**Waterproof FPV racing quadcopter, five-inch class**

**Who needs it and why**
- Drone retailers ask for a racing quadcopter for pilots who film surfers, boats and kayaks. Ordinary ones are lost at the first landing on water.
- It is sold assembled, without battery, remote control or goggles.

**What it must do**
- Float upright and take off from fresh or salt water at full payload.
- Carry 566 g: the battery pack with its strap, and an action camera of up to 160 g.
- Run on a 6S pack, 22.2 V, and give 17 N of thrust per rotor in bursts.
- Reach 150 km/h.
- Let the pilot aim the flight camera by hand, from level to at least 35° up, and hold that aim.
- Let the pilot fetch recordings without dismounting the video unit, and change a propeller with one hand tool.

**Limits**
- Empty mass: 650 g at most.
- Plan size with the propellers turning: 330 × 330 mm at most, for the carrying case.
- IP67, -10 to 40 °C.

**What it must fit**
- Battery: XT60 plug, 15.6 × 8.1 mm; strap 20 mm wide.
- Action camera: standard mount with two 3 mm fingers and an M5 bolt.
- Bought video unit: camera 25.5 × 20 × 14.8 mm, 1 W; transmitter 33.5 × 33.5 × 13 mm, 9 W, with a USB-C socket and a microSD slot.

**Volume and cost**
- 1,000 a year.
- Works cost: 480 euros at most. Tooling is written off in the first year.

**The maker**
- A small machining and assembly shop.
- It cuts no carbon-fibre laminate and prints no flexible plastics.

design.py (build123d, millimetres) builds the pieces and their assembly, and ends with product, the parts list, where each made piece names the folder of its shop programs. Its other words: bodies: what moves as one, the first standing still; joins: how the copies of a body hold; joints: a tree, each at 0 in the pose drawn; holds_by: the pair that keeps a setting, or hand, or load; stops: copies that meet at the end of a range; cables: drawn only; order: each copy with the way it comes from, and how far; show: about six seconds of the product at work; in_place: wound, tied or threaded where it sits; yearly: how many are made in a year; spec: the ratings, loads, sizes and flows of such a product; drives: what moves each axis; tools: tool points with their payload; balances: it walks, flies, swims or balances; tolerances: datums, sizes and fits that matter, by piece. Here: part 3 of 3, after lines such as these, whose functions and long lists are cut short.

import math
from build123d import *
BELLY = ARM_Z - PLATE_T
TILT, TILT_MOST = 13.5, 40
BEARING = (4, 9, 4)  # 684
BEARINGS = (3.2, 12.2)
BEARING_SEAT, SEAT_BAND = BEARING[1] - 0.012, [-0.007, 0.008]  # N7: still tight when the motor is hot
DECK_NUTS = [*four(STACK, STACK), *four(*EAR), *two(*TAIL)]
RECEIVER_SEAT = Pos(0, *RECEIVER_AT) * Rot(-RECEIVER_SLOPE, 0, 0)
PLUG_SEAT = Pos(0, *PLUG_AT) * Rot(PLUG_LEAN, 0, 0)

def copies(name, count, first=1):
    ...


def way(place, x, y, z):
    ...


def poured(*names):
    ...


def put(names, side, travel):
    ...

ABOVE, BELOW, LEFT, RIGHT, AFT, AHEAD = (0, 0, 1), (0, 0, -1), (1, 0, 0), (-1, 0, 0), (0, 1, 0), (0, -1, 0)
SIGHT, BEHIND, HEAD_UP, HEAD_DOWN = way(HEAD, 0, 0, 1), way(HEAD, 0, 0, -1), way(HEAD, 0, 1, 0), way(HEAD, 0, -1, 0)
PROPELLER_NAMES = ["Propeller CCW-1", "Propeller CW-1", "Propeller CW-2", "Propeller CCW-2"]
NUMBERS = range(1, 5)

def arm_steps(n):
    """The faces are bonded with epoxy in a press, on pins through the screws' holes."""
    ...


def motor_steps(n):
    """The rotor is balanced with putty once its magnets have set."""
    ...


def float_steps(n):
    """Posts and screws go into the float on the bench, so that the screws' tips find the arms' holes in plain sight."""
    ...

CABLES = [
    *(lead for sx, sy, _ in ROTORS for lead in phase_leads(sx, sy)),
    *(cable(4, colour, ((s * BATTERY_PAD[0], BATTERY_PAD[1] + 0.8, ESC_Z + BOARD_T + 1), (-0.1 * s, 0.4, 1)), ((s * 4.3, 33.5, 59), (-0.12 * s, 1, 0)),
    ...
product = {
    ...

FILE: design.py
    # 4.9 mN m an ampere. Standing still, 25 A gives 26,000 rpm and 11 N, and 40 A 33,000 rpm and 17 N; 36,000 rpm at top speed, where the pitch gives 55 m/s
    "drives": [{"joint": f"motor {n}", "by": [f"Motor stator-{n}", f"Rotor flux ring-{n}"], "rated": 0.12, "peak": 0.2, "speed": 216000} for n in NUMBERS],
    "tools": [{"on": "Lower plate-1", "at": [0, -8, BELLY], "payload_kg": 0.566}],
    "balances": True,
    "tolerances": {"Motor base": {"features": [{"at": [BEARING_SEAT / 2, 0, z + BEARING[2] / 2], "size": SEAT_BAND} for z in BEARINGS]}},
    "cables": CABLES,
    "order": [
        {"put": ["Upper plate-1"]}, put(copies("Press nut", len(DECK_NUTS)), ABOVE, 5),
        *(step for n in NUMBERS for step in arm_steps(n)), put(copies("Float nut", 4), BELOW, 5),
        {"group": "tail", "steps": [{"put": ["Tail block-1"]}, put("Battery plug-1", way(PLUG_SEAT, 0, 0, -1), 25)]}, put("@tail", AFT, 25),
        put("Lower plate-1", BELOW, 10), put(copies("Cup washer", 8), BELOW, 5),
        put(copies("Arm screw", 4) + copies("Tail screw", 2), BELOW, 20), put(copies("Stack screw", 4), BELOW, 40),
        *(step for n in NUMBERS for step in motor_steps(n)), put(copies("Motor screw", 16), ABOVE, 12),
        {"put": copies("Root tape", 4) + copies("Tip tape", 4), "in_place": "wound"},
        *({"group": f"cover {n}", "steps": [{"put": [f"Speed controller cover-{n}"]}, put(copies("Thermal pad", 2, 2 * n - 1), side, 4)]} for n, side in ((1, BELOW), (2, ABOVE))),
        {"group": "speed controller", "steps": [{"put": ["Speed controller-1"]}, put(copies("Grommet", 4), ABOVE, 10), poured("Speed controller seal-1"), put("@cover 1", ABOVE, 8),
                                                poured("Speed controller seal-2"), put("@cover 2", BELOW, 8), put("Capacitor-1", AFT, 10), poured("Speed controller skin-1")]},
        put("@speed controller", ABOVE, 30), poured("Speed controller sealant-1", "Plug sealant-1"),
        {"group": "flight controller", "steps": [{"put": ["Flight controller-1"]}, put("USB socket-1", BELOW, 6), put(copies("Grommet", 4, 5), ABOVE, 10), poured("Flight controller seal-1"),
                                                 put("Flight controller cover-1", ABOVE, 8), put("Status window-1", ABOVE, 4), put("USB sealing plug-1", LEFT, 8), poured("Flight controller skin-1")]},
        put("@flight controller", ABOVE, 20), put(copies("Stack nut", 4), ABOVE, 10),
        {"group": "back", "steps": [
            {"put": ["Rear shell-1"]}, put(copies("Transmitter O-ring", 4), SIGHT, 18), put("Video transmitter-1", SIGHT, 18), put(copies("Transmitter screw", 4), BEHIND, 10),
            put("Port O-ring-1", LEFT, 4), put("Side cover-1", LEFT, 4), put(copies("Cover screw", 2), LEFT, 6),
            put("Side cover-2", RIGHT, 4), put(copies("Cover screw", 2, 3), RIGHT, 6),
            put("Top gasket-1", HEAD_UP, 4), put("Top cover-1", HEAD_UP, 4), put(copies("Cover screw", 4, 5), HEAD_UP, 6)]},
        {"group": "head", "steps": [
            {"put": ["Front shell-1"]}, put("Lens O-ring-1", SIGHT, 5), put("Lens ring-1", SIGHT, 8), put("Window-1", SIGHT, 5), put(copies("Video antenna", 2), HEAD_UP, 8), put("Cable gland-1", HEAD_DOWN, 6),
            put("Camera-1", BEHIND, 28), put("Camera pad-1", BEHIND, 6), {"put": ["Shell O-ring-1"], "in_place": "opened"}, put("@back", BEHIND, 10),
            put("Shell screw-1", LEFT, 8), put("Shell screw-2", HEAD_UP, 8), put("Shell screw-3", RIGHT, 8)]},
        {"group": "cage", "steps": [
            {"put": ["Top bracket-1"]}, put(copies("Cross spacer", 3), LEFT, 22), put("Receiver-1", way(RECEIVER_SEAT, 0, 0, 1), 8), put("Buzzer-1", ABOVE, 10),
            put("Side plate left-1", LEFT, 10), put(copies("Cage screw", 3), LEFT, 12), put("Finger block-1", RIGHT, 12), put("Side plate right-1", RIGHT, 10), put(copies("Cage screw", 3, 4), RIGHT, 12),
            put("Light board left-1", LEFT, 5), put("Light board right-1", RIGHT, 5),
            put("@head", HEAD_UP, 25), put("Hinge washer-1", LEFT, 6), put("Hinge bolt-1", LEFT, 40),
            *(put(name, RIGHT, 22) for name in ("Hinge washer-2", *copies("Hinge spring", 2), "Hinge nut-1"))]},
        poured(*copies("Flight controller sealant", 2)), put("@cage", ABOVE, 40), put(copies("Tail screw", 2, 3) + copies("Nose screw", 2), BELOW, 20), poured(*copies("Light board sealant", 2)),
        *float_steps(1), *float_steps(2),
        put("Battery pad-1", BELOW, 5), put(PROPELLER_NAMES, BELOW, 16), put(copies("Propeller nut", 4), BELOW, 10),
    ],
    "show": [
        {"move": {"camera tilt": TILT_MOST - TILT}, "seconds": 1},
        {"move": {f"motor {n}": 360 for n in NUMBERS}, "seconds": 1},
        {"move": {**{f"motor {n}": 2160 for n in NUMBERS}, "camera tilt": -TILT}, "seconds": 2, "steady": True},
        {"move": {**{f"motor {n}": 3960 for n in NUMBERS}, "camera tilt": 0}, "seconds": 2, "steady": True},
    ],
    "spec": {"grams": 562, "volts": 22.2, "ip": 67, "celsius": [-10, 40], "use": "outdoor, wet",
             "loads": [{"on": "Motor bell-1", "newtons": 17, "way": list(ABOVE)}, {"on": "Lower plate-1", "newtons": 34, "way": list(BELOW)}]},  # a propeller's thrust, and the payload at full throttle
}
